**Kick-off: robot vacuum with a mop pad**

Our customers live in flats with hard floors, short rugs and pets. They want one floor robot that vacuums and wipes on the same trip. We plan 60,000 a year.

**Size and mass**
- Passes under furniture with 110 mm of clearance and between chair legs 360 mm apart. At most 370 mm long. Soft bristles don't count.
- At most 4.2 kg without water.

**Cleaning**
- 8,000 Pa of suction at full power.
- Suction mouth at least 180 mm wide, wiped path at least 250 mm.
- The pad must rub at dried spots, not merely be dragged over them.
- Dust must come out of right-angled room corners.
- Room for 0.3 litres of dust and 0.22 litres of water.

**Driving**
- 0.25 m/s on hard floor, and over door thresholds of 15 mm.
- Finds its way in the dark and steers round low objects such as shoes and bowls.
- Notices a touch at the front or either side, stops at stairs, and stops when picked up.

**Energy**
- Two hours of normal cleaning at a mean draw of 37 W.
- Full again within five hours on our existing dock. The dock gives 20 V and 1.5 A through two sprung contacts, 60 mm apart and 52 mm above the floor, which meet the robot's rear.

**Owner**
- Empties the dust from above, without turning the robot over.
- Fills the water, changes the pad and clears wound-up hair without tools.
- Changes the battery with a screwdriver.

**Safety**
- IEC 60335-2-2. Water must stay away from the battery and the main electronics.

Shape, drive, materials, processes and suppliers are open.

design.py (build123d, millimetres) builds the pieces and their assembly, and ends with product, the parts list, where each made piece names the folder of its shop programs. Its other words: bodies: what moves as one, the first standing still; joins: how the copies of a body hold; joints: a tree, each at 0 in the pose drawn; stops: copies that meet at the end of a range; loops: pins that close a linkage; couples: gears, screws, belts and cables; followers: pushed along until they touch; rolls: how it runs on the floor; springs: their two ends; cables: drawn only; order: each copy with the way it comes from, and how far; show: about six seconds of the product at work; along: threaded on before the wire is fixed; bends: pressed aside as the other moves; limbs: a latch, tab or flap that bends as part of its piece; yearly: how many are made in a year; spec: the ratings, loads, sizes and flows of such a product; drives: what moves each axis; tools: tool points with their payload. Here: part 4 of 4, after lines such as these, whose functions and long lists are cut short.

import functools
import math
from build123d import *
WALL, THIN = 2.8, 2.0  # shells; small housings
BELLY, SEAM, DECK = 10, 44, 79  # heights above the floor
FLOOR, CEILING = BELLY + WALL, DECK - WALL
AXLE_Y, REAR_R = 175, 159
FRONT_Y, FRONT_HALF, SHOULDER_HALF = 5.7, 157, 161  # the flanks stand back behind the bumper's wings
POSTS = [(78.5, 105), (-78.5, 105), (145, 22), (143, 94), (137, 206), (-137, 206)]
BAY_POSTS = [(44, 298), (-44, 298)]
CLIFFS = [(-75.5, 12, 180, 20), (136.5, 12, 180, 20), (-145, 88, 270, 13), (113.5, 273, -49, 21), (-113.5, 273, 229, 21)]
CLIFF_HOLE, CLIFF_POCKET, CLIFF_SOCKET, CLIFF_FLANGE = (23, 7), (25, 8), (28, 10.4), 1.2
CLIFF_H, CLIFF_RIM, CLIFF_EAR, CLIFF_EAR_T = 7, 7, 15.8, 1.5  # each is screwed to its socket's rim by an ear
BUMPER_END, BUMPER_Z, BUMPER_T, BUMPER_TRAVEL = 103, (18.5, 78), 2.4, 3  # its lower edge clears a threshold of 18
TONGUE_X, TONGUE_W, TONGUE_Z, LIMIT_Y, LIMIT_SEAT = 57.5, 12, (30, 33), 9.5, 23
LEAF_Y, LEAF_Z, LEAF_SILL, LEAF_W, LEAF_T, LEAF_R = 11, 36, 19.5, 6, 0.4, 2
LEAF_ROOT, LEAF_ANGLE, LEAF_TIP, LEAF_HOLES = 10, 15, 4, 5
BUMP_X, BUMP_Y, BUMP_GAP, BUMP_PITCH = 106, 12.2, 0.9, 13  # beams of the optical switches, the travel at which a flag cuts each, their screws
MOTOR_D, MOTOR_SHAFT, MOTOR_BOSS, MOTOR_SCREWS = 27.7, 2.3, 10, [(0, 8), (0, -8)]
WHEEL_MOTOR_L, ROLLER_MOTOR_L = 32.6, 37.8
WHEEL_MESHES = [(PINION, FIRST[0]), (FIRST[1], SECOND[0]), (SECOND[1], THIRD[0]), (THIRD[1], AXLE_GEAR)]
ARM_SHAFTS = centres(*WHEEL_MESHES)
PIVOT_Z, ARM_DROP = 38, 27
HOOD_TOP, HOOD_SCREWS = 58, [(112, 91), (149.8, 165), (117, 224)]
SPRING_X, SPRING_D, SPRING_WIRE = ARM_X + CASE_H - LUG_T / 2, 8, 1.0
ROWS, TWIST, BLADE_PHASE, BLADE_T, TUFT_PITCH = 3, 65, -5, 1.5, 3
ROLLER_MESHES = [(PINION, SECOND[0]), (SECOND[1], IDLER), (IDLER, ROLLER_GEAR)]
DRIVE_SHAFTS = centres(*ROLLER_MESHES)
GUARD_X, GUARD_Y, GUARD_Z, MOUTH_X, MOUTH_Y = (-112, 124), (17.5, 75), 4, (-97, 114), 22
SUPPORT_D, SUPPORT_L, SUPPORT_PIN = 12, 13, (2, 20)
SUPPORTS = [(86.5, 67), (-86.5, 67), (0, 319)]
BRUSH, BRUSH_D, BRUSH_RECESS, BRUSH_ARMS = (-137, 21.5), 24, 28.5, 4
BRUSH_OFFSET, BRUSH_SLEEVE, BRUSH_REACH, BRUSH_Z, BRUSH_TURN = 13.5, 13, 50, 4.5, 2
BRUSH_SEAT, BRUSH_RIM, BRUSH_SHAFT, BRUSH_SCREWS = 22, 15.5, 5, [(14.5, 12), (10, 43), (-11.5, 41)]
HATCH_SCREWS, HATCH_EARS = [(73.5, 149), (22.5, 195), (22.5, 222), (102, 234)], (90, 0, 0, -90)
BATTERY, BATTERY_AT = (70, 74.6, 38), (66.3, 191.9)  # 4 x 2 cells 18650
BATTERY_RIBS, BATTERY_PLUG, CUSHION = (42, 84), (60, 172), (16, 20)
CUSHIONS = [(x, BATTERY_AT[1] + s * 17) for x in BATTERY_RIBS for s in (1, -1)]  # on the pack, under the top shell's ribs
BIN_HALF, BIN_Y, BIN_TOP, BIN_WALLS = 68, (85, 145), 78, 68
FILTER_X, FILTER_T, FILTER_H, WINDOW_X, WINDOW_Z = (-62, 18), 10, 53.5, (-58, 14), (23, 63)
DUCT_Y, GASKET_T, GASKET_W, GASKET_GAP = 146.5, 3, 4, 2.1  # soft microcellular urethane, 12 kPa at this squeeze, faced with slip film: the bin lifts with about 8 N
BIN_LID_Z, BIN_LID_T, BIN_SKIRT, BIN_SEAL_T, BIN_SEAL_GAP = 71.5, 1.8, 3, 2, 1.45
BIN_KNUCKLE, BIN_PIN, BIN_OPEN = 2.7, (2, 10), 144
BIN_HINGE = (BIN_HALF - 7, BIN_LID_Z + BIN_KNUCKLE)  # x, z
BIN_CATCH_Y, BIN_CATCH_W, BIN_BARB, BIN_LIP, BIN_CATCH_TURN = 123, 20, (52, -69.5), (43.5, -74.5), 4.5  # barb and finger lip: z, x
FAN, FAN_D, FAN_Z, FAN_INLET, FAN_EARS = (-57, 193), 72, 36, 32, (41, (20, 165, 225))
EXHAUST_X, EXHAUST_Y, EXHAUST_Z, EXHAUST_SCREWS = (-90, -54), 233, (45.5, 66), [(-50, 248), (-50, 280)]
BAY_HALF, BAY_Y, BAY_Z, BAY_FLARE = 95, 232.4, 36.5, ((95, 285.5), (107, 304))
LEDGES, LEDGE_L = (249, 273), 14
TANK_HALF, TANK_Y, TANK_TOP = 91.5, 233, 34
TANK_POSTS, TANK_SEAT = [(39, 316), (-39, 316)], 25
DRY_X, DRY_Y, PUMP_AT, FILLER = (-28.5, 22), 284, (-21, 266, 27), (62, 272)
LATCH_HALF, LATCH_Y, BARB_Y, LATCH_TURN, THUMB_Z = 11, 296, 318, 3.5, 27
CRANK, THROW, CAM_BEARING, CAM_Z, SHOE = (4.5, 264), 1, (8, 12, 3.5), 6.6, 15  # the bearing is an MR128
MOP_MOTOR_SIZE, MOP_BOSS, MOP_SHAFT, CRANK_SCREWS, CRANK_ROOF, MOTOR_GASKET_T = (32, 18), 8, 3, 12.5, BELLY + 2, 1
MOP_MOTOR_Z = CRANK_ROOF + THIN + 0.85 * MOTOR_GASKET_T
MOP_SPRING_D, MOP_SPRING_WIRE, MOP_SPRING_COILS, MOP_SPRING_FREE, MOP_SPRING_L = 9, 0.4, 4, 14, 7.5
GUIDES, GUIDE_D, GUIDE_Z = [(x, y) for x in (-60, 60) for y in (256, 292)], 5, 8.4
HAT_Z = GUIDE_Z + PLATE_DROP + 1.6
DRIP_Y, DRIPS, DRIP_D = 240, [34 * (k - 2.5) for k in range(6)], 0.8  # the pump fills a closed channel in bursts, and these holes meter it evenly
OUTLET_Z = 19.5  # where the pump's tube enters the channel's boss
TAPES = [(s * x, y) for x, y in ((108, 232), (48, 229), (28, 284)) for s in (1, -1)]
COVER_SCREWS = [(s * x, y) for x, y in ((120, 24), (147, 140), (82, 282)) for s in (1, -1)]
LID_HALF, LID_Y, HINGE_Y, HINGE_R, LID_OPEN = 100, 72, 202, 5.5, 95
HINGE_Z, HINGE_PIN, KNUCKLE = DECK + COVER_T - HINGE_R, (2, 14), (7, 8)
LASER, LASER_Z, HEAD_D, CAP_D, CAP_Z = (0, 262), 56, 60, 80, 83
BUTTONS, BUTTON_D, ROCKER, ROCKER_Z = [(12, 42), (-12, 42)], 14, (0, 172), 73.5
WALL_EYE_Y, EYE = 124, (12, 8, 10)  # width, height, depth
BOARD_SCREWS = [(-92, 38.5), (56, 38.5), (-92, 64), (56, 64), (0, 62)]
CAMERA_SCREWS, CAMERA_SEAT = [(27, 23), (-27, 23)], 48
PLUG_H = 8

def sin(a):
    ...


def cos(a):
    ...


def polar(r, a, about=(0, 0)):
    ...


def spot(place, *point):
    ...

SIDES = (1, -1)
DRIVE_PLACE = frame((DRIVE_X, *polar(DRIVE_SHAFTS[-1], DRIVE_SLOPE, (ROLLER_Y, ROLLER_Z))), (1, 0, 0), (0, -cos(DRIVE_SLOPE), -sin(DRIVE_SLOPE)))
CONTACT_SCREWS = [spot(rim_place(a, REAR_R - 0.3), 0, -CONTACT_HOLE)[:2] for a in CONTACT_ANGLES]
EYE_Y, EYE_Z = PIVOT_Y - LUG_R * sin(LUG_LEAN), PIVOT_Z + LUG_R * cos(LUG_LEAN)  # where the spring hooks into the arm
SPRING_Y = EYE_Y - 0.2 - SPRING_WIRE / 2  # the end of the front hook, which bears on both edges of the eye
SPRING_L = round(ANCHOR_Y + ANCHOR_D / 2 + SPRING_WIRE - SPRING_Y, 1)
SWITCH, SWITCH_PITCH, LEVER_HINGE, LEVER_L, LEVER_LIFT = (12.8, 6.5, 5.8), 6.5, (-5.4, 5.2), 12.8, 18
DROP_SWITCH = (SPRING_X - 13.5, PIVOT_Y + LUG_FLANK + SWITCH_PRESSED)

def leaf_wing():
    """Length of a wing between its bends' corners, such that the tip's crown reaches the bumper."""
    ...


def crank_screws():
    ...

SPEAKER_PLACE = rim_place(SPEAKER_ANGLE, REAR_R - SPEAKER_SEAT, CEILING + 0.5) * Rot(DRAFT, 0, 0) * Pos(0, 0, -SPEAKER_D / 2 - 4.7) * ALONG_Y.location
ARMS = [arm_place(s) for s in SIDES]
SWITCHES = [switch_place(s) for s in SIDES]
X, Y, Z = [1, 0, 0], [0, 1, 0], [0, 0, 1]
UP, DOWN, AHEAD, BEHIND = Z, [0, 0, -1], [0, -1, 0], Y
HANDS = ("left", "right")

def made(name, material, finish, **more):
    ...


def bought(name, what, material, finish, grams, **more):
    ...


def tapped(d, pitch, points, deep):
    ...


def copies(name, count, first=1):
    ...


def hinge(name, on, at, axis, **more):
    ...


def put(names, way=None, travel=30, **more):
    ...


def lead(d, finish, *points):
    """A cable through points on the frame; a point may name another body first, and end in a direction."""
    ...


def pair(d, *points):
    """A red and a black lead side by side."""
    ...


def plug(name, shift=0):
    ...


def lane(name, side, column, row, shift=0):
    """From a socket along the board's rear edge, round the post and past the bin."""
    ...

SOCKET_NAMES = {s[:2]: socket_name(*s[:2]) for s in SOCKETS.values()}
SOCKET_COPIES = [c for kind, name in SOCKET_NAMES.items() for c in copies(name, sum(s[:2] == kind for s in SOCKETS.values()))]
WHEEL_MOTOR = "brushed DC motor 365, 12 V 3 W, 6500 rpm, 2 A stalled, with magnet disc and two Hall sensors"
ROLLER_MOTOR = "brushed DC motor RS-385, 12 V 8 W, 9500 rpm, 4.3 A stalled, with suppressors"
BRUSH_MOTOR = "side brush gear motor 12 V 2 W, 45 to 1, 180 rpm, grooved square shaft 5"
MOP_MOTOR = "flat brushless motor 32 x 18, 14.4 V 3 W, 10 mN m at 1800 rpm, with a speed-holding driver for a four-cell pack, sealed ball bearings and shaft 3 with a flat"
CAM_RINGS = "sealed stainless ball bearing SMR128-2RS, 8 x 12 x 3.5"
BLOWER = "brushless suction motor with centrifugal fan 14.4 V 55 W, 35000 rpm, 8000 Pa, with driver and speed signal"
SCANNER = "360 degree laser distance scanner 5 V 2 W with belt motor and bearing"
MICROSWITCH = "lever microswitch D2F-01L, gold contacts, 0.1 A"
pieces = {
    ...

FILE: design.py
    **made("Pad backing", "fabric", "#8e8e8f fabric"), **made("Pad pile", "fabric", "#dcdcdd fabric"),
    **{f"{n} screw": {"bought": "TAPPING 2.9x9.5"} for n in ("Shell", "Wheel", "Hood", "Housing", "Gear case", "Dog", "Gearmotor", "Duct", "Fan", "Exhaust", "Laser", "Board", "Tank")},
    **{f"{n} screw": {"bought": "TAPPING 2.2x6.5", "finish": "blackened steel"} for n in ("Leaf", "Contact", "Connector", "Cover", "Hatch", "Support", "Guide", "Switch", "Sensor")},
    **{f"{n} screw": {"bought": "TAPPING 2.2x9.5", "finish": "blackened steel"} for n in ("Cap", "Channel", "Arm", "Gear cover", "Camera")},
    "Limit screw": {"bought": "TAPPING 2.2x13", "finish": "blackened steel"}, "Motor screw": {"bought": "ISO7045 M2.5x5"}, "Mop motor screw": {"bought": "ISO7045 M2x6"},  # those in the motors go in with thread locker
    "Gear pin": {"bought": "ISO2338 2x14"}, "Support pin": {"bought": "ISO2338 2x20"},
    "Bearing inner ring": {"bought": "BEARING 688"}, "Bearing outer ring": {"bought": "BEARING 688"},
    **bought("Hinge pin", "hinge pin 2 x 14, knurled on half its length", "steel", "steel", 0.34),
    **bought("Bin pin", "hinge pin 2 x 10, knurled on half its length", "steel", "steel", 0.24), "Lid magnet": {"bought": "MAGNET 8x1"},
    **bought("Cam bearing inner ring", CAM_RINGS, "stainless steel 420", "stainless steel", 0.4), **bought("Cam bearing outer ring", CAM_RINGS, "stainless steel 420", "stainless steel", 0.7),
    **bought("Bump switch", "slotted optical sensor module 3.3 V, slot 5, with socket", "ABS", "black plastic", 1.2),
    **bought("Guide washer", "large washer 2.4 x 7 x 0.5", "stainless steel 304", "stainless steel", 0.13),

    **bought("Wheel motor", WHEEL_MOTOR, "steel", "zinc steel", 64, threads=tapped(2.5, 0.45, MOTOR_SCREWS, -4)), **bought("Wheel motor rotor", WHEEL_MOTOR, "steel", "steel", 2.5),
    **bought("Roller motor", ROLLER_MOTOR, "steel", "zinc steel", 75, threads=tapped(2.5, 0.45, MOTOR_SCREWS, -4)), **bought("Roller motor rotor", ROLLER_MOTOR, "steel", "steel", 1.6),
    **bought("Brush gearmotor", BRUSH_MOTOR, "PA6", "dark grey plastic", 60), **bought("Brush gearmotor shaft", BRUSH_MOTOR, "acetal (POM)", "white plastic", 2),
    **bought("Mop motor", MOP_MOTOR, "steel", "zinc steel", 45, threads=tapped(2, 0.4, crank_screws(), 4.5)), **bought("Mop motor shaft", MOP_MOTOR, "steel", "steel", 1),
    **bought("Fan", BLOWER, "PBT-GF30", "white plastic", 150), **bought("Fan impeller", BLOWER, "PBT-GF30", "dark grey plastic", 35),
    **bought("Laser scanner", SCANNER, "PC", "dark grey plastic", 130), **bought("Laser head", SCANNER, "PC", "black plastic", 55),
    **bought("Microswitch", MICROSWITCH, "pbt", "black plastic", 0.5), **bought("Microswitch lever", MICROSWITCH, "stainless steel 301", "stainless steel", 0.1),
    **bought("Camera", "3D camera module 5 V 3 W with processor and Wi-Fi, on its bracket", "aluminium", "dark grey plastic", 45),
    **bought("Battery", "lithium-ion battery pack 14.4 V 6 Ah, 4S2P 18650 of 3.0 Ah, with protection board, fuse, thermistor and keyed JST VH socket, 10 A", "PVC", "#1c6fd1 plastic", 400),
    **bought("Drop sensor", "infrared drop sensor module 3.3 V with socket", "ABS", "black plastic", 3),
    **bought("Infrared eye", "infrared sensor module 3.3 V for wall and dock, with socket", "PC", "#2a1518 plastic", 3),
    **bought("Main switch", "SWITCH rocker", "PA6", "black plastic", 4), **bought("Tact switch", "SMD tact switch 6 x 6, 9.5 high", "PA6", "black plastic", 0.3),
    **bought("Speaker", "voice speaker 28 mm, 8 ohm, 1 W", "steel", "zinc steel", 5.5),
    **{k: v for (ways, pitch), n in SOCKET_NAMES.items() for k, v in bought(n, f"JST {n[7:9]} socket with keyed plug, {ways} ways, pitch {pitch}", "PA6", "#efe9d6 plastic", 0.2 * ways).items()},
    **bought("Spring pins", "spring-pin connector, 4 ways, 1 A", "PA6", "black plastic", 3), **bought("Contact pads", "target connector for spring pins, 4 ways, 1 A", "PA6", "black plastic", 2),
    **bought("Pump", "micro diaphragm water pump 12 V 1 W, 80 ml a minute, with check valve and inlet strainer", "PP", "white plastic", 22), **bought("Grommet", "slot-in rubber grommet for tube 2.8", "silicone", "black rubber", 0.5),
    **bought("Filter", "pleated HEPA filter cassette 80 x 53.5 x 10 in an ABS frame", "ABS", "white", 14),
    **bought("Bristle strip", "pliable nylon strip brush off the roll, filament 0.15, trim 9, back 4 x 2", "nylon bristle", "#c4161c plastic", 3, flexible=True),
    **bought("Side tuft", "nylon bristle tuft, filament 0.2, 44 long", "nylon bristle", "black plastic", 0.2, flexible=True),
    **bought("Bin seal", "self-adhesive closed-cell foam strip 3 x 2, 365 long", "foam", "#333335 foam", 0.4),
    **bought("Hook tape", "hook-and-loop tape 16 x 50, hook side self-adhesive", "fabric", "white", 0.5),
}

bodies = {
    "frame": [], "bumper": ["Bumper-1", "Camera pane-1"], "lid": ["Lid-1", "Lid magnet-1", *copies("Hinge pin", 2)],
    "bin": ["Bin-1", "Inlet flap-1", "Filter-1", "Filter gasket-2"], "bin lid": ["Bin lid-1", "Bin seal-1", *copies("Bin pin", 2)],
    "roller": ["Roller core-1", "Roller blades-1", *copies("Bristle strip", ROWS), "Bearing outer ring-6", "Bearing inner ring-5", "Roller gear-1", "Drive dog-1", "Dog screw-1"],
    "roller idler": ["Idler-1"], "roller second gear": ["Second gear-3"], "roller rotor": ["Roller motor rotor-1", "Pinion-3"],
    "side brush": ["Brush gearmotor shaft-1", "Brush hub-1", *copies("Side tuft", BRUSH_ARMS)], "fan": ["Fan impeller-1"], "laser": ["Laser head-1"],
    "tank": ["Tank-1", "Tank lid-1", "Filler plug-1", "Contact pads-1", "Pump-1", "Grommet-1", "Support plate-1", "Support pin-3", "Mop motor-1", "Motor gasket-1", "Drip strip-1", *copies("Mop spring", 4),
             *[c for name in ("Tank screw", "Support screw", "Mop motor screw") for c in copies(name, 2)], *copies("Guide washer", 4), *copies("Guide screw", 4)],
    "mop crank": ["Mop motor shaft-1", "Mop cam-1", "Cam bearing inner ring-1"], "cam shoe": ["Cam shoe-1", "Cam bearing outer ring-1"],
    "mop plate": ["Mop plate-1", *copies("Hook tape", len(TAPES)), "Pad backing-1", "Pad pile-1"],
    **{f"support {k}": [f"Support roller-{k}"] for k in (1, 2, 3)},
}
joints = [
    {"name": "bumper", "type": "slide", "on": "frame", "moves": "bumper", "at": [0, LIMIT_Y, SEAM], "axis": Y, "range": [0, BUMPER_TRAVEL]},  # it also sways and yaws in its slots
    hinge("lid", "frame", (0, HINGE_Y, HINGE_Z), (-1, 0, 0), range=[0, LID_OPEN], holds_by="hand"),
    {"name": "bin", "type": "slide", "on": "frame", "moves": "bin", "at": [0, sum(BIN_Y) / 2, FLOOR], "axis": Z, "range": [0, 70], "comes_out": True, "holds_by": "hand", "after": {"lid": LID_OPEN}},
    hinge("bin lid", "bin", (BIN_HINGE[0], sum(BIN_Y) / 2, BIN_HINGE[1]), Y, range=[0, BIN_OPEN], holds_by=["Bin lid-1", "Bin-1"], after={"lid": LID_OPEN, "bin": 70, "bin catch": BIN_CATCH_TURN}),
    *[hinge(n, "frame", spot(DRIVE_PLACE, x, 0, 0), X) for n, x in zip(("roller rotor", "roller second gear", "roller idler", "roller"), DRIVE_SHAFTS)],
    hinge("side brush", "frame", (*BRUSH, BRUSH_SEAT), Z), hinge("fan", "frame", (*FAN, FAN_Z + 20), DOWN), hinge("laser", "frame", (*LASER, LASER_Z + 12), Z),
    {"name": "tank", "type": "slide", "on": "frame", "moves": "tank", "at": [0, LEDGES[0], TANK_TOP], "axis": Y, "range": [0, 105], "comes_out": True,
     "holds_by": ["Tank lid-1", "Chassis-1"], "after": {"latch": LATCH_TURN}},
    hinge("mop crank", "tank", (*CRANK, MOP_MOTOR_Z), Z),
    {"name": "mop plate", "type": "slide", "on": "tank", "moves": "mop plate", "at": [*CRANK, GUIDE_Z], "axis": X, "range": [-THROW, THROW]},  # it also floats up and down on its posts
    {"name": "cam shoe", "type": "slide", "on": "mop plate", "moves": "cam shoe", "at": [CRANK[0], CRANK[1] + THROW, GUIDE_Z], "axis": Y, "range": [-2 * THROW, 0]},
    *[hinge(f"support {k + 1}", on, (*p, SUPPORT_D / 2), X) for k, (p, on) in enumerate(zip(SUPPORTS, ("frame", "frame", "tank")))],
]
stops = [{"joint": "bumper", "at": at, "between": ["Bumper-1", "Limit screw-1"]} for at in (0, BUMPER_TRAVEL)] + [{"joint": "lid", "at": at, "between": ["Lid-1", "Top shell-1"]} for at in (0, LID_OPEN)]
stops += [{"joint": "bin lid", "at": at, "between": ["Bin lid-1", "Bin-1"]} for at in (0, BIN_OPEN)]
joins = [
    ["Camera pane-1", "Bumper-1", "glue"], ["Speaker-1", "Top shell-1", "glue"], ["Button pad-1", "Top shell-1", "press"],
    ["Main switch-1", "Top shell-1", "snap"],  # by its own clips, which aren't drawn
    *[[c, lid, "press"] for pin, lid in (("Hinge pin", "Lid-1"), ("Bin pin", "Bin lid-1")) for c in copies(pin, 2)],  # on their knurls, which aren't drawn
    ["Lid magnet-1", "Lid-1", "glue"], ["Lid magnet-2", "Top shell-1", "glue"], *[[c, "Battery-1", "glue"] for c in copies("Cushion", len(CUSHIONS))],
    *[[c, "Main board-1", "solder"] for c in [*SOCKET_COPIES, *copies("Tact switch", 2)]],  # only the sockets: their plugs, drawn with them, pull out
    # Gear pins and bearings are a light press at most in their moulded seats; blind holes and shoulders keep them
    ["Pinion-3", "Roller motor rotor-1", "glue"], *[[c, "Roller gear case-1", "press"] for c in [*copies("Gear pin", 2, 7), "Bearing outer ring-5"]],
    ["Bearing inner ring-5", "Roller gear-1", "press"], ["Bearing outer ring-6", "Roller core-1", "press"], ["Bearing inner ring-6", "Roller cap-1", "press"],
    ["Roller blades-1", "Roller core-1", "overmould"], *[[c, "Roller core-1", "glue"] for c in copies("Bristle strip", ROWS)],
    ["Floor lip-1", "Lip strip-1", "overmould"], ["Roller guard-1", "Chassis-1", "snap"],
    *[[c, "Chassis-1", "glue"] for c in copies("Ledge cap", 4)],  # bedded in sealant all round
    ["Lip strip-1", "Roller guard-1", "weld"], ["Tank lid-1", "Tank-1", "weld"], ["Drip strip-1", "Tank-1", "weld"],  # ultrasonic, drawn with the energy directors melted away
    ["Brush hub-1", "Brush gearmotor shaft-1", "snap"], *[["Brush hub-1", c, "overmould"] for c in copies("Side tuft", BRUSH_ARMS)],
    ["Throat gasket-1", "Roller housing-1", "glue"], ["Filter gasket-1", "Inlet duct-1", "glue"], ["Fan gasket-1", "Inlet duct-1", "glue"],
    ["Inlet flap-1", "Bin-1", "snap"], ["Bin seal-1", "Bin lid-1", "glue"], ["Filter gasket-2", "Filter-1", "glue"],
    ["Filler plug-1", "Tank lid-1", "snap"], *[["Contact pads-1", c, "glue"] for c in ("Tank-1", "Tank lid-1")],  # bedded in sealant all round
    ["Cam bearing inner ring-1", "Mop cam-1", "press"], ["Cam bearing outer ring-1", "Cam shoe-1", "press"],
    ["Mop cam-1", "Mop motor shaft-1", "press"], *[[c, "Mop plate-1", "glue"] for c in copies("Hook tape", len(TAPES))],
    ["Pad pile-1", "Pad backing-1", "sew"],
    *[[c, "Pad backing-1", "sew"] for c in copies("Hook tape", len(TAPES))],
]
couples = [{"follows": a, "drive": b, "ratio": -mesh[1][1] / mesh[0][1], "between": between} for a, b, mesh, between in zip(
    ("roller rotor", "roller second gear", "roller idler"), ("roller second gear", "roller idler", "roller"), ROLLER_MESHES,
    (["Pinion-3", "Second gear-3"], ["Second gear-3", "Idler-1"], ["Idler-1", "Roller gear-1"]))][::-1]
drives = [
    {"joint": "roller", "by": ["Roller motor-1", "Roller motor rotor-1"], "rated": 0.05, "peak": 0.3, "speed": 6300},
    {"joint": "side brush", "by": ["Brush gearmotor-1", "Brush gearmotor shaft-1"], "rated": 0.04, "peak": 0.15, "speed": 1080},
    {"joint": "fan", "by": ["Fan-1", "Fan impeller-1"], "rated": 0.012, "peak": 0.03, "speed": 210000},
    {"joint": "laser", "by": ["Laser scanner-1", "Laser head-1"], "rated": 0.005, "peak": 0.02, "speed": 1800},
    {"joint": "mop crank", "by": ["Mop motor-1", "Mop motor shaft-1"], "rated": 0.01, "peak": 0.025, "speed": 10800},
]
springs = [{"copy": "Bumper spring-1", "from": ["frame", [0, LEAF_Y, LEAF_Z]], "to": ["bumper", [s * (LEAF_ROOT + leaf_wing() * cos(LEAF_ANGLE)), BUMPER_T, LEAF_Z]]} for s in SIDES]  # its two wings
springs += [{"copy": f"Mop spring-{k}", "from": ["mop plate", [*at, HAT_Z]], "to": ["tank", [*at, HAT_Z + MOP_SPRING_L]]} for k, at in enumerate(GUIDES, 1)]
followers, modules = [], []

for n, (hand, place) in enumerate(zip(HANDS, SWITCHES), 1):
    name = f"{hand} drop lever"
    bodies[name] = [f"Microswitch lever-{n}"]
    joints.append(hinge(name, "frame", spot(place, *LEVER_HINGE, SWITCH[2] / 2), -Plane(place).z_dir, range=[0, LEVER_LIFT + 0.2]))
    followers.append({"joint": name, "between": [f"Microswitch lever-{n}", f"{hand.title()} arm-1"], "toward": -1})
    joins.append([f"Microswitch-{n}", f"{hand.title()} hood-1", "press"])

for n, (hand, side, place) in enumerate(zip(HANDS, SIDES, ARMS), 1):
    arm, hood, out, inward = f"{hand.title()} arm-1", f"{hand.title()} hood-1", [side, 0, 0], [-side, 0, 0]
    train = [f"{hand} {b}" for b in ("rotor", "first gear", "second gear", "third gear", "wheel")]
    gears = [f"{g}-{n}" for g in ("Pinion", "First gear", "Second gear", "Third gear", "Axle gear")]
    pins, inner, outer = copies("Gear pin", 3, 3 * n - 2), copies("Bearing inner ring", 2, 2 * n - 1), copies("Bearing outer ring", 2, 2 * n - 1)
    bodies[f"{hand} arm"] = [arm, f"Arm cover-{n}", f"Wheel motor-{n}", *pins, *outer, *copies("Arm screw", 4, 4 * n - 3), *copies("Motor screw", 2, 2 * n - 1)]
    bodies.update({body: [gear] for body, gear in zip(train, gears)})
    bodies[train[0]] += [f"Wheel motor rotor-{n}"]
    bodies[train[-1]] += [f"Wheel hub-{n}", f"Tyre-{n}", f"Wheel screw-{n}", *inner]
    joints += [hinge(f"{hand} arm", "frame", spot(place, 0, 0, 0), (-1, 0, 0), range=[0, ARM_DROP], lifted=True), *[hinge(b, f"{hand} arm", spot(place, x, 0, 0), X) for b, x in zip(train, ARM_SHAFTS)]]
    stops += [{"joint": f"{hand} arm", "at": at, "between": [arm, hood]} for at in (0, ARM_DROP)]
    couples += [{"follows": train[k], "drive": train[k + 1], "ratio": -WHEEL_MESHES[k][1][1] / WHEEL_MESHES[k][0][1], "between": gears[k:k + 2]} for k in (3, 2, 1, 0)]
    drives.append({"joint": train[-1], "by": [f"Wheel motor-{n}", f"Wheel motor rotor-{n}"], "rated": 0.2, "peak": 0.6, "speed": 510})
    springs.append({"copy": f"Wheel spring-{n}", "from": [f"{hand} arm", [side * SPRING_X, SPRING_Y, EYE_Z]], "to": ["frame", [side * SPRING_X, SPRING_Y + SPRING_L, EYE_Z]]})
    joins += [[gears[0], f"Wheel motor rotor-{n}", "glue"], *[[c, arm, "press"] for c in pins + outer], *[[c, gears[-1], "press"] for c in inner],
              [f"Tyre-{n}", f"Wheel hub-{n}", "overmould"]]
    modules += [
        {"group": f"{hand} motor", "steps": [put([f"Wheel motor-{n}", f"Wheel motor rotor-{n}"]), put(gears[0], out, 12)]},
        {"group": f"{hand} tyre", "steps": [put(f"Wheel hub-{n}"), put(f"Tyre-{n}", inward, 20)]},
        {"group": f"{hand} module", "steps": [
            put(arm), put([inner[0], outer[0]], out, 20), put([inner[1], outer[1]], inward, 20), put(pins, out, 20), put(f"@{hand} motor", inward, 35),
            put(copies("Motor screw", 2, 2 * n - 1), out, 20), put([gears[1], gears[3]], out, 15), put(gears[2], out, 15), put(gears[4], out, 30),
            put(f"Arm cover-{n}", out, 10), put(copies("Arm screw", 4, 4 * n - 3), out, 15), put(f"@{hand} tyre", inward, 25), put(f"Wheel screw-{n}", inward, 15)]},
    ]

order = [
    *modules,
    {"group": "roller motor", "steps": [put(["Roller motor-1", "Roller motor rotor-1"]), put("Pinion-3", X, 12)]},
    {"group": "roller drive", "steps": [
        put("Roller gear case-1"), put(["Bearing inner ring-5", "Bearing outer ring-5"], X, 20), put(copies("Gear pin", 2, 7), X, 20), put("@roller motor", [-1, 0, 0], 20),
        put(copies("Motor screw", 2, 5), X, 20), put("Second gear-3", X, 15), put("Idler-1", X, 15), put("Roller gear-1", X, 25), put("Roller gear cover-1", X, 10),
        put(copies("Gear cover screw", 4), X, 15), put("Drive dog-1", [-1, 0, 0], 10), put("Dog screw-1", [-1, 0, 0], 15)]},
    {"group": "roller unit", "steps": [put("Roller housing-1"), put("@roller drive", X, 50), put(copies("Gear case screw", 2), X, 25), put("Throat gasket-1", BEHIND, 10)]},
    {"group": "roller", "steps": [
        put("Roller core-1"), put("Roller blades-1", UP, 30),
        *[put(f"Bristle strip-{k + 1}", [0, sin(a := 360 * k / ROWS - TWIST / 2), -cos(a)], 25) for k in range(ROWS)],
        put(["Bearing inner ring-6", "Bearing outer ring-6"], [-1, 0, 0], 10), put("Roller cap-1", [-1, 0, 0], 10)]},
    *[{"group": f"support {k}", "steps": [put(f"Support pin-{k}"), put(f"Support roller-{k}", X, 20)]} for k in (1, 2, 3)],
    {"group": "lip", "steps": [put("Lip strip-1"), put("Floor lip-1", DOWN, 10)]},
    {"group": "guard", "steps": [put("Roller guard-1"), put("@support 1", DOWN, 15), put("@support 2", DOWN, 15), put("@lip", DOWN, 15)]},
    {"group": "side brush", "steps": [put("Brush hub-1"), *[put(f"Side tuft-{k + 1}", [*polar(1, BRUSH_TURN - 90 + 360 * k / BRUSH_ARMS), 0], 10) for k in range(BRUSH_ARMS)]]},
    {"group": "inlet duct", "steps": [put("Inlet duct-1"), put("Filter gasket-1", AHEAD, 10), put("Fan gasket-1", UP, 10)]},
    {"group": "board", "steps": [put("Main board-1"), put([*SOCKET_COPIES, *copies("Tact switch", 2)], UP, 10)]},
    {"group": "lid", "steps": [put("Lid-1"), put("Lid magnet-1", DOWN, 10)]},
    {"group": "battery", "steps": [put("Battery-1"), put(copies("Cushion", len(CUSHIONS)), UP, 10)]},
    {"group": "top", "steps": [
        put("Top shell-1"), put("Top cover-1", UP, 15), put(copies("Cover screw", len(COVER_SCREWS)), DOWN, 65), put("Main switch-1", UP, 30), put("Speaker-1", DOWN, 60), put("Button pad-1", DOWN, 65), put("Laser cap-1", UP, 10), put(copies("Cap screw", 4), DOWN, 75),
        put("Lid magnet-2", UP, 10), put("@lid", UP, 20), *[put(f"Hinge pin-{k + 1}", path=[[10 * s, 0, 0], [0, 0, -65]]) for k, s in enumerate(SIDES)]]},
    {"group": "bumper", "steps": [put("Bumper-1"), put("Camera pane-1", AHEAD, 10)]},
    {"group": "filter", "steps": [put("Filter-1"), put("Filter gasket-2", BEHIND, 10)]},
    {"group": "bin lid", "steps": [put("Bin lid-1"), put("Bin seal-1", DOWN, 15)]},
    {"group": "bin", "steps": [put("Bin-1"), put("Inlet flap-1", path=[[0, 5, 0], [0, 0, 60]]), put("@filter", UP, 65), put("@bin lid", UP, 40), put("Bin pin-1", AHEAD, 15), put("Bin pin-2", BEHIND, 15)]},
    {"group": "eccentric", "steps": [put("Cam shoe-1"), put(["Cam bearing inner ring-1", "Cam bearing outer ring-1"], DOWN, 10), put("Mop cam-1", DOWN, 10)]},
    {"group": "mop motor", "steps": [put(["Mop motor-1", "Mop motor shaft-1"])]},
    {"group": "pad", "steps": [put("Pad backing-1"), put("Pad pile-1", DOWN, 10), put(copies("Hook tape", len(TAPES)), UP, 10)]},
    {"group": "rear support", "steps": [put("Support plate-1"), put("@support 3", UP, 25)]},
    {"group": "tank", "steps": [
        put("Tank-1"), put("Drip strip-1", DOWN, 10), put("Motor gasket-1", UP, 30), put("@mop motor", UP, 35), put(copies("Mop motor screw", 2), DOWN, 15), put(["Pump-1", "Grommet-1", "Contact pads-1"], UP, 20),
        put("Tank lid-1", UP, 15), put(copies("Tank screw", 2), DOWN, 30), put("Filler plug-1", UP, 15), put("@rear support", DOWN, 25), put(copies("Support screw", 2), DOWN, 25),
        put("@eccentric", DOWN, 10), put(copies("Mop spring", 4), DOWN, 20), put("Mop plate-1", DOWN, 15), put(copies("Guide washer", 4), DOWN, 15), put(copies("Guide screw", 4), DOWN, 15), put("@pad", DOWN, 10)]},
    put("Chassis-1"), put(copies("Ledge cap", 4), UP, 60), put(copies("Sensor window", len(CLIFFS)), UP, 60), put(copies("Drop sensor", len(CLIFFS)), UP, 60), put(copies("Sensor screw", len(CLIFFS)), UP, 60),
    put("Bumper spring-1", AHEAD, 20), put(copies("Leaf screw", 2), AHEAD, 20), put("Spring pins-1", UP, 45), put(copies("Connector screw", 2), UP, 45),
    put(["Brush gearmotor-1", "Brush gearmotor shaft-1"], UP, 60), put(copies("Gearmotor screw", 3), UP, 50),
    *[put(f"@{hand} module", UP, 80) for hand in HANDS], put(["Left hood-1", "Right hood-1"], UP, 45), put(copies("Hood screw", 6), UP, 45),
    *[put([f"Microswitch-{k}", f"Microswitch lever-{k}"], UP, 20) for k in (1, 2)], put(copies("Wheel spring", 2), UP, 20),
    put("@roller unit", UP, 80), put(copies("Housing screw", 3), UP, 60), put(copies("Bump switch", 2), UP, 30), put(copies("Switch screw", 4), UP, 30),
    put("@inlet duct", UP, 60), put(copies("Duct screw", 2), UP, 60), put(["Fan-1", "Fan impeller-1"], UP, 45), put(copies("Fan screw", 3), UP, 45),
    put("Exhaust duct-1", UP, 35), put(copies("Exhaust screw", 2), UP, 35), put([*copies("Charging contact", 2), *copies("Infrared eye", 2)], UP, 35), put(copies("Contact screw", 2), UP, 35),
    put(["Laser scanner-1", "Laser head-1"], UP, 40), put(copies("Laser screw", 4), UP, 45),
    put("Camera-1", UP, 30), put(copies("Camera screw", 2), UP, 30), put("@board", UP, 30), put(copies("Board screw", len(BOARD_SCREWS)), UP, 30),
    put("@bumper", AHEAD, 110), put(copies("Limit screw", 2), DOWN, 40), put("@bin", UP, 75), put("@top", UP, 80), put(copies("Shell screw", len(POSTS + BAY_POSTS)), DOWN, 75),
    put("@battery", DOWN, 55), put(["Battery hatch-1", "Channel cover-1"], DOWN, 15), put([*copies("Hatch screw", len(HATCH_SCREWS)), *copies("Channel screw", 2)], DOWN, 20),
    put("@roller", path=[[-6.3, 0, 0], [0, 0, -45]]), put("@guard", DOWN, 30, turn={"at": [0, GUARD_Y[0], BELLY + 1.5], "axis": X, "angle": -21}),
    put("@side brush", DOWN, 20), put("@tank", BEHIND, 125),
]

# Supply: battery 14.4 V 6 Ah, 7 A at full suction -> keyed plug -> AWG 18 -> main switch (10 A, cuts every drive) -> three AWG 22 a pole into socket "battery" -> 8 A fuse -> motor rail.
#   Dock 20 V 1.5 A -> charging contacts -> socket "dock" -> charger, which starts by itself and wakes a flat pack -> battery. Motor rail -> 5 V 2 A converter -> 3.3 V 0.3 A regulator.
# Motor rail, from which the 12 V motors run on PWM: wheel motors 0.95 A each at their peak torque (two H-bridges, which limit it and brake by shorting; sockets "left wheel" and "right wheel", with encoder and drop switch),
#   roller motor 4 A when jammed (switch with shunt, "roller"), side brush 0.4 A when jammed (resettable fuse, switch with shunt, "side brush"), fan 3.8 A (its own driver, "fan"),
#   mop motor 0.25 A (its own driver, whose supply is switched and not chopped) and pump 0.1 A (resettable fuse 0.5 A, two high-side switches and a shunt; "tank" and its spring pins, which are dead until the fourth finds the tank).
# 5 V: speaker (amplifier, "speaker"); behind a switch that is off while the robot sleeps, laser 0.4 A ("laser") and camera 0.6 A ("camera").
# 3.3 V: controller, inertial sensor, the two buttons (start and stop, dock); drop sensors, bump switches and infrared eyes on the five sensor sockets.
# The leads of main switch and speaker have loops, so that they are plugged in with the top shell lifted.
RED, DARK, GREY, BLUE = "red plastic", "black plastic", "grey plastic", "blue plastic"
TOPS = [(x, y, shelf + CLIFF_FLANGE + CLIFF_H + 3, DOWN) for x, y, angle, shelf in CLIFFS]
ROCKER_TABS = ROCKER_Z - 17


def to_battery(k):
    """A loop over the pack, long enough to unplug it outside the hatch."""
    (x, y), z = BATTERY_PLUG, 55.5 + 2.6 * k
    return [(75, 172, z), (77, 200, z), (64, 218, z), (51, 205, z + 2), (x - 6 + 3 * k, y + 16, 68), (x + 4 * (k - 1), y, FLOOR + BATTERY[2] + PLUG_H, DOWN)]


def in_tank(*points):
    return [("tank", *p) for p in points]


def battery_pole(d, finish, row, first, *rest):
    """Three leads from one pole's pins of the socket, crimped to the thick lead that goes on."""
    splice, *way = lane("battery", 1, 0, row)[1:]
    splice = (splice[0] + 8, *splice[1:])
    return [*[lead(1.6, finish, plug("battery", 2.5 * (first + k)), (*splice, X)) for k in range(3)], lead(d, finish, (*splice, X), *way, *rest)]


def wheel_leads(hand, s, arm):
    """To the motor, to its encoder and to the drop switch."""
    to_motor = lambda shift, dz, across: [plug(f"{hand} wheel", shift), (s * (76 if s > 0 else 82), 85, 70 + dz), (s * 85, 104, 69 + dz), (s * 82, 118, 58 + dz), (s * 79, 126, 46 + dz),
                                          (f"{hand} arm", *spot(arm, 9, s * across, -WHEEL_MOTOR_L - 5), [s, 0, 0])]
    to_switch = [plug(f"{hand} wheel", 5), (s * (74 if s > 0 else 94), 83, 69), (s * 104, 100, 66), (s * 108, 130, 64), (s * 115, 143, 65), (s * DROP_SWITCH[0], DROP_SWITCH[1] + 5, HOOD_TOP + 3, AHEAD)]
    return [*pair(1.3, *to_motor(-5, 0.5, 1.5)), lead(1.8, GREY, *to_motor(-1, -1.5, -1.5)), *pair(1, *to_switch)]


cables = [
    *battery_pole(2.1, DARK, 0, 1, (80, 152, 58), *to_battery(1)),
    lead(1, GREY, *lane("battery", 1, 0, 1), (80, 152, 60.5), *to_battery(2)),
    *battery_pole(2.1, RED, -1, -3, (72, 151, 55), (30, 152, 55), (22, 180, 52), (18, 212, 50), (6, 212, 44), (ROCKER[0] + 3.5, 186, 44), (ROCKER[0] + 3.5, ROCKER[1], ROCKER_TABS, UP)),
    lead(2.1, RED, (ROCKER[0] - 3.5, ROCKER[1], ROCKER_TABS, DOWN), (-5, 186, 44), (-5, 212, 50), (8, 214, 58), (20, 190, 59), (24, 160, 57), (40, 155.5, 58), (62, 157, 56), *to_battery(0)),
    lead(1.6, RED, *lane("dock", 1, 2, 0, -1.2), (94, 200, 58), (88, 245, 54), (70, 300, 52), (44, 315, 51), (*CONTACT_SCREWS[1], SEAM + 2.4, DOWN)),
    lead(1.6, DARK, *lane("dock", 1, 2, -1, 1.2), (95, 200, 55.5), (89, 245, 51.5), (68, 298, 55), (44, 312, 56), (-12, 313, 53), (*CONTACT_SCREWS[0], SEAM + 2.4, DOWN)),
    *pair(1, *lane("speaker", 1, 1, 2), (93, 200, 64), (92, 240, 66), (90, 268, 67), (72, 274, 67), (64, 254, 66), (76, 242, 62), (82, 262, 61), (79, 290, 63), spot(SPEAKER_PLACE, 4, 9, -2.6)),
    *pair(1.3, plug("tank"), (-5, 72, 68), (20, 68, 68.5), *lane("tank", 1, 1, -1)[2:], (74, 152, 52.5), (28, 152, 52), (18, 180, 38), (4, 206, 31), (0, BAY_Y - 8, TANK_SEAT + 6, BEHIND)),
    lead(1.3, RED, plug("roller", -1.2), (73, 63, 69), (*spot(DRIVE_PLACE, 0, -9, -ROLLER_MOTOR_L - 5), X)),
    lead(1.3, DARK, plug("roller", 1.2), (73, 68, 69), (76.5, 76, 61), (*spot(DRIVE_PLACE, 0, 9, -ROLLER_MOTOR_L - 5), X)),
    *pair(1.3, plug("camera"), (0, 27, 72), (0, 18, CAMERA_SEAT + 18, DOWN)),
    *pair(1.3, *lane("laser", -1, 1, 1), (-92, 190, 61), (-80, 224, 61), (-50, 228, 63), (*polar(35, -140, LASER), LASER_Z + 10)),
    *pair(1.5, *lane("fan", -1, 0, 1), (-86, 156, 61), (*polar(22, -130, FAN), FAN_Z + 25)),
    *pair(1.1, plug("side brush"), (-112, 51, 71), (-128, 50, 72), (BRUSH[0], BRUSH[1] + 28, BRUSH_SEAT + 43, DOWN)),
    lead(1.8, BLUE, plug("left front", 2), (78, 38, 70), (118, 20, 60), TOPS[1]),
    *pair(1, plug("left front", -2), (77, 35, 69), (99, 30, 58), (BUMP_X, BUMP_Y + 8, SEAM + 8, AHEAD)),
    lead(1.8, BLUE, plug("right front", 2), (-100, 33, 70), (-82, 18, 56), TOPS[0]),
    *pair(1, plug("right front", -2), (-109, 30, 69), (-108, 26, 58), (-BUMP_X, BUMP_Y + 8, SEAM + 8, AHEAD)),
    lead(1.8, BLUE, plug("flank", -2), (-113, 64, 70), (-138, 82, 54), TOPS[2]),
    lead(1.8, GREY, plug("flank", 2), (-113, 68, 71), (-144, 92, 66), (-148, 112, 58), (EYE[2] - SHOULDER_HALF, WALL_EYE_Y - 2, SEAM + 6)),
    lead(1.8, BLUE, *lane("left rear", 1, 3, 0, -2), (98, 200, 58), (100, 236, 53), (111, 264, 45), TOPS[3]),
    lead(1.8, GREY, *lane("left rear", 1, 3, 1, 2), (97, 200, 61), (91, 245, 58), (70, 299, 58), (44, 315, 60), (8, 315, 50), (0, AXLE_Y + REAR_R - 10, SEAM + 4, BEHIND)),
    lead(1.8, BLUE, plug("right rear"), (-100, 82, 70), (-98, 102, 62), (-98, 200, 59), (-100, 236, 53), (-111, 264, 45), TOPS[4]),
    *[one for args in zip(HANDS, SIDES, ARMS) for one in wheel_leads(*args)],
    # In the tank: leads of mop motor and pump, the pump's dip tube and its tube to the outlet
    *pair(1, *in_tank((4, TANK_Y + 4.5, 30, BEHIND), (CRANK[0] - 2, 243, 29), (CRANK[0], CRANK[1] - MOP_MOTOR_SIZE[0] / 2, 28, BEHIND))),
    *pair(1, *in_tank((-4, TANK_Y + 4.5, 30, BEHIND), (-10, 246, 30), (PUMP_AT[0] + 3.5, PUMP_AT[1] - 13, 31, BEHIND))),
    lead(2.8, "clear", *in_tank((PUMP_AT[0], PUMP_AT[1] + 16, PUMP_AT[2], BEHIND), (PUMP_AT[0], DRY_Y + 4, PUMP_AT[2], BEHIND), (PUMP_AT[0], DRY_Y + 13, BELLY + 4, DOWN))),
    lead(2.8, "clear", *in_tank((PUMP_AT[0], PUMP_AT[1] - 16, PUMP_AT[2], AHEAD), (PUMP_AT[0], DRIP_Y, OUTLET_Z, DOWN))),
]


def at_work(seconds, roll, step, **more):
    turns = {"roller": 1080, "side brush": 720, "laser": 720, "fan": 2160, "mop crank": 1800}
    return {"move": {"roll": roll, **{joint: step * turn for joint, turn in turns.items()}, **more}, "seconds": seconds, "steady": True}


product = {
    "name": "Robot vacuum with vibrating mop", "yearly": 60000, "pieces": pieces, "bodies": bodies, "joins": joins, "joints": joints, "stops": stops,
    "loops": [{"between": ["cam shoe", "mop crank"], "at": [CRANK[0], CRANK[1] + THROW, GUIDE_Z], "axis": Z}],
    "couples": couples, "followers": followers, "springs": springs, "drives": drives, "cables": cables, "order": order,
    "limbs": [{"name": "latch", "of": "Tank lid-1", "box": [[-LATCH_HALF - 0.5, LATCH_Y, TANK_SEAT], [LATCH_HALF + 0.5, AXLE_Y + REAR_R + 1, BAY_Z + 2]],
               "at": [0, LATCH_Y, TANK_TOP + THIN / 2], "axis": [-1, 0, 0], "range": [0, LATCH_TURN]},
              {"name": "bin catch", "of": "Bin lid-1", "box": [[BIN_LIP[1] - 1, BIN_CATCH_Y - BIN_CATCH_W, BIN_LIP[0] - 1], [-BIN_HALF, BIN_CATCH_Y + BIN_CATCH_W, BIN_LID_Z - 0.5]],
               "at": [-BIN_HALF - 1.3, BIN_CATCH_Y, BIN_LID_Z - 0.5], "axis": Y, "range": [0, BIN_CATCH_TURN]}],
    "bends": [["Bumper spring-1", "Bumper-1"]],
    "rolls": {"along": AHEAD, "wheels": [["left wheel", "Tyre-1"], ["right wheel", "Tyre-2"], *[[f"support {k}", f"Support roller-{k}"] for k in (1, 2, 3)]]},
    "tools": [{"on": "Tank-1", "at": [0, CRANK[1], TANK_SEAT], "payload_kg": 0.22}],
    "show": [at_work(2.2, 400, 1), at_work(0.2, 403, 1.1, bumper=BUMPER_TRAVEL), at_work(0.3, 380, 1.2, bumper=0), at_work(1.4, 120, 2),
             {"move": {"lid": LID_OPEN}, "seconds": 0.9}, {"move": {"bin": 70}, "seconds": 0.7}, {"move": {"bin catch": BIN_CATCH_TURN}, "seconds": 0.2}, {"move": {"bin lid": 100}, "seconds": 0.7}],
    "spec": {"size": [325, 335, 97], "grams": 3700, "volts": 14.4, "watts": 37, "run_hours": 2,
             "flows": [{"of": "air", "bar": 0.08, "in": [sum(WINDOW_X) / 2, DUCT_Y + 3, sum(WINDOW_Z) / 2], "out": [sum(EXHAUST_X) / 2, EXHAUST_Y + 70, sum(EXHAUST_Z) / 2], "bore": 10}]},
}
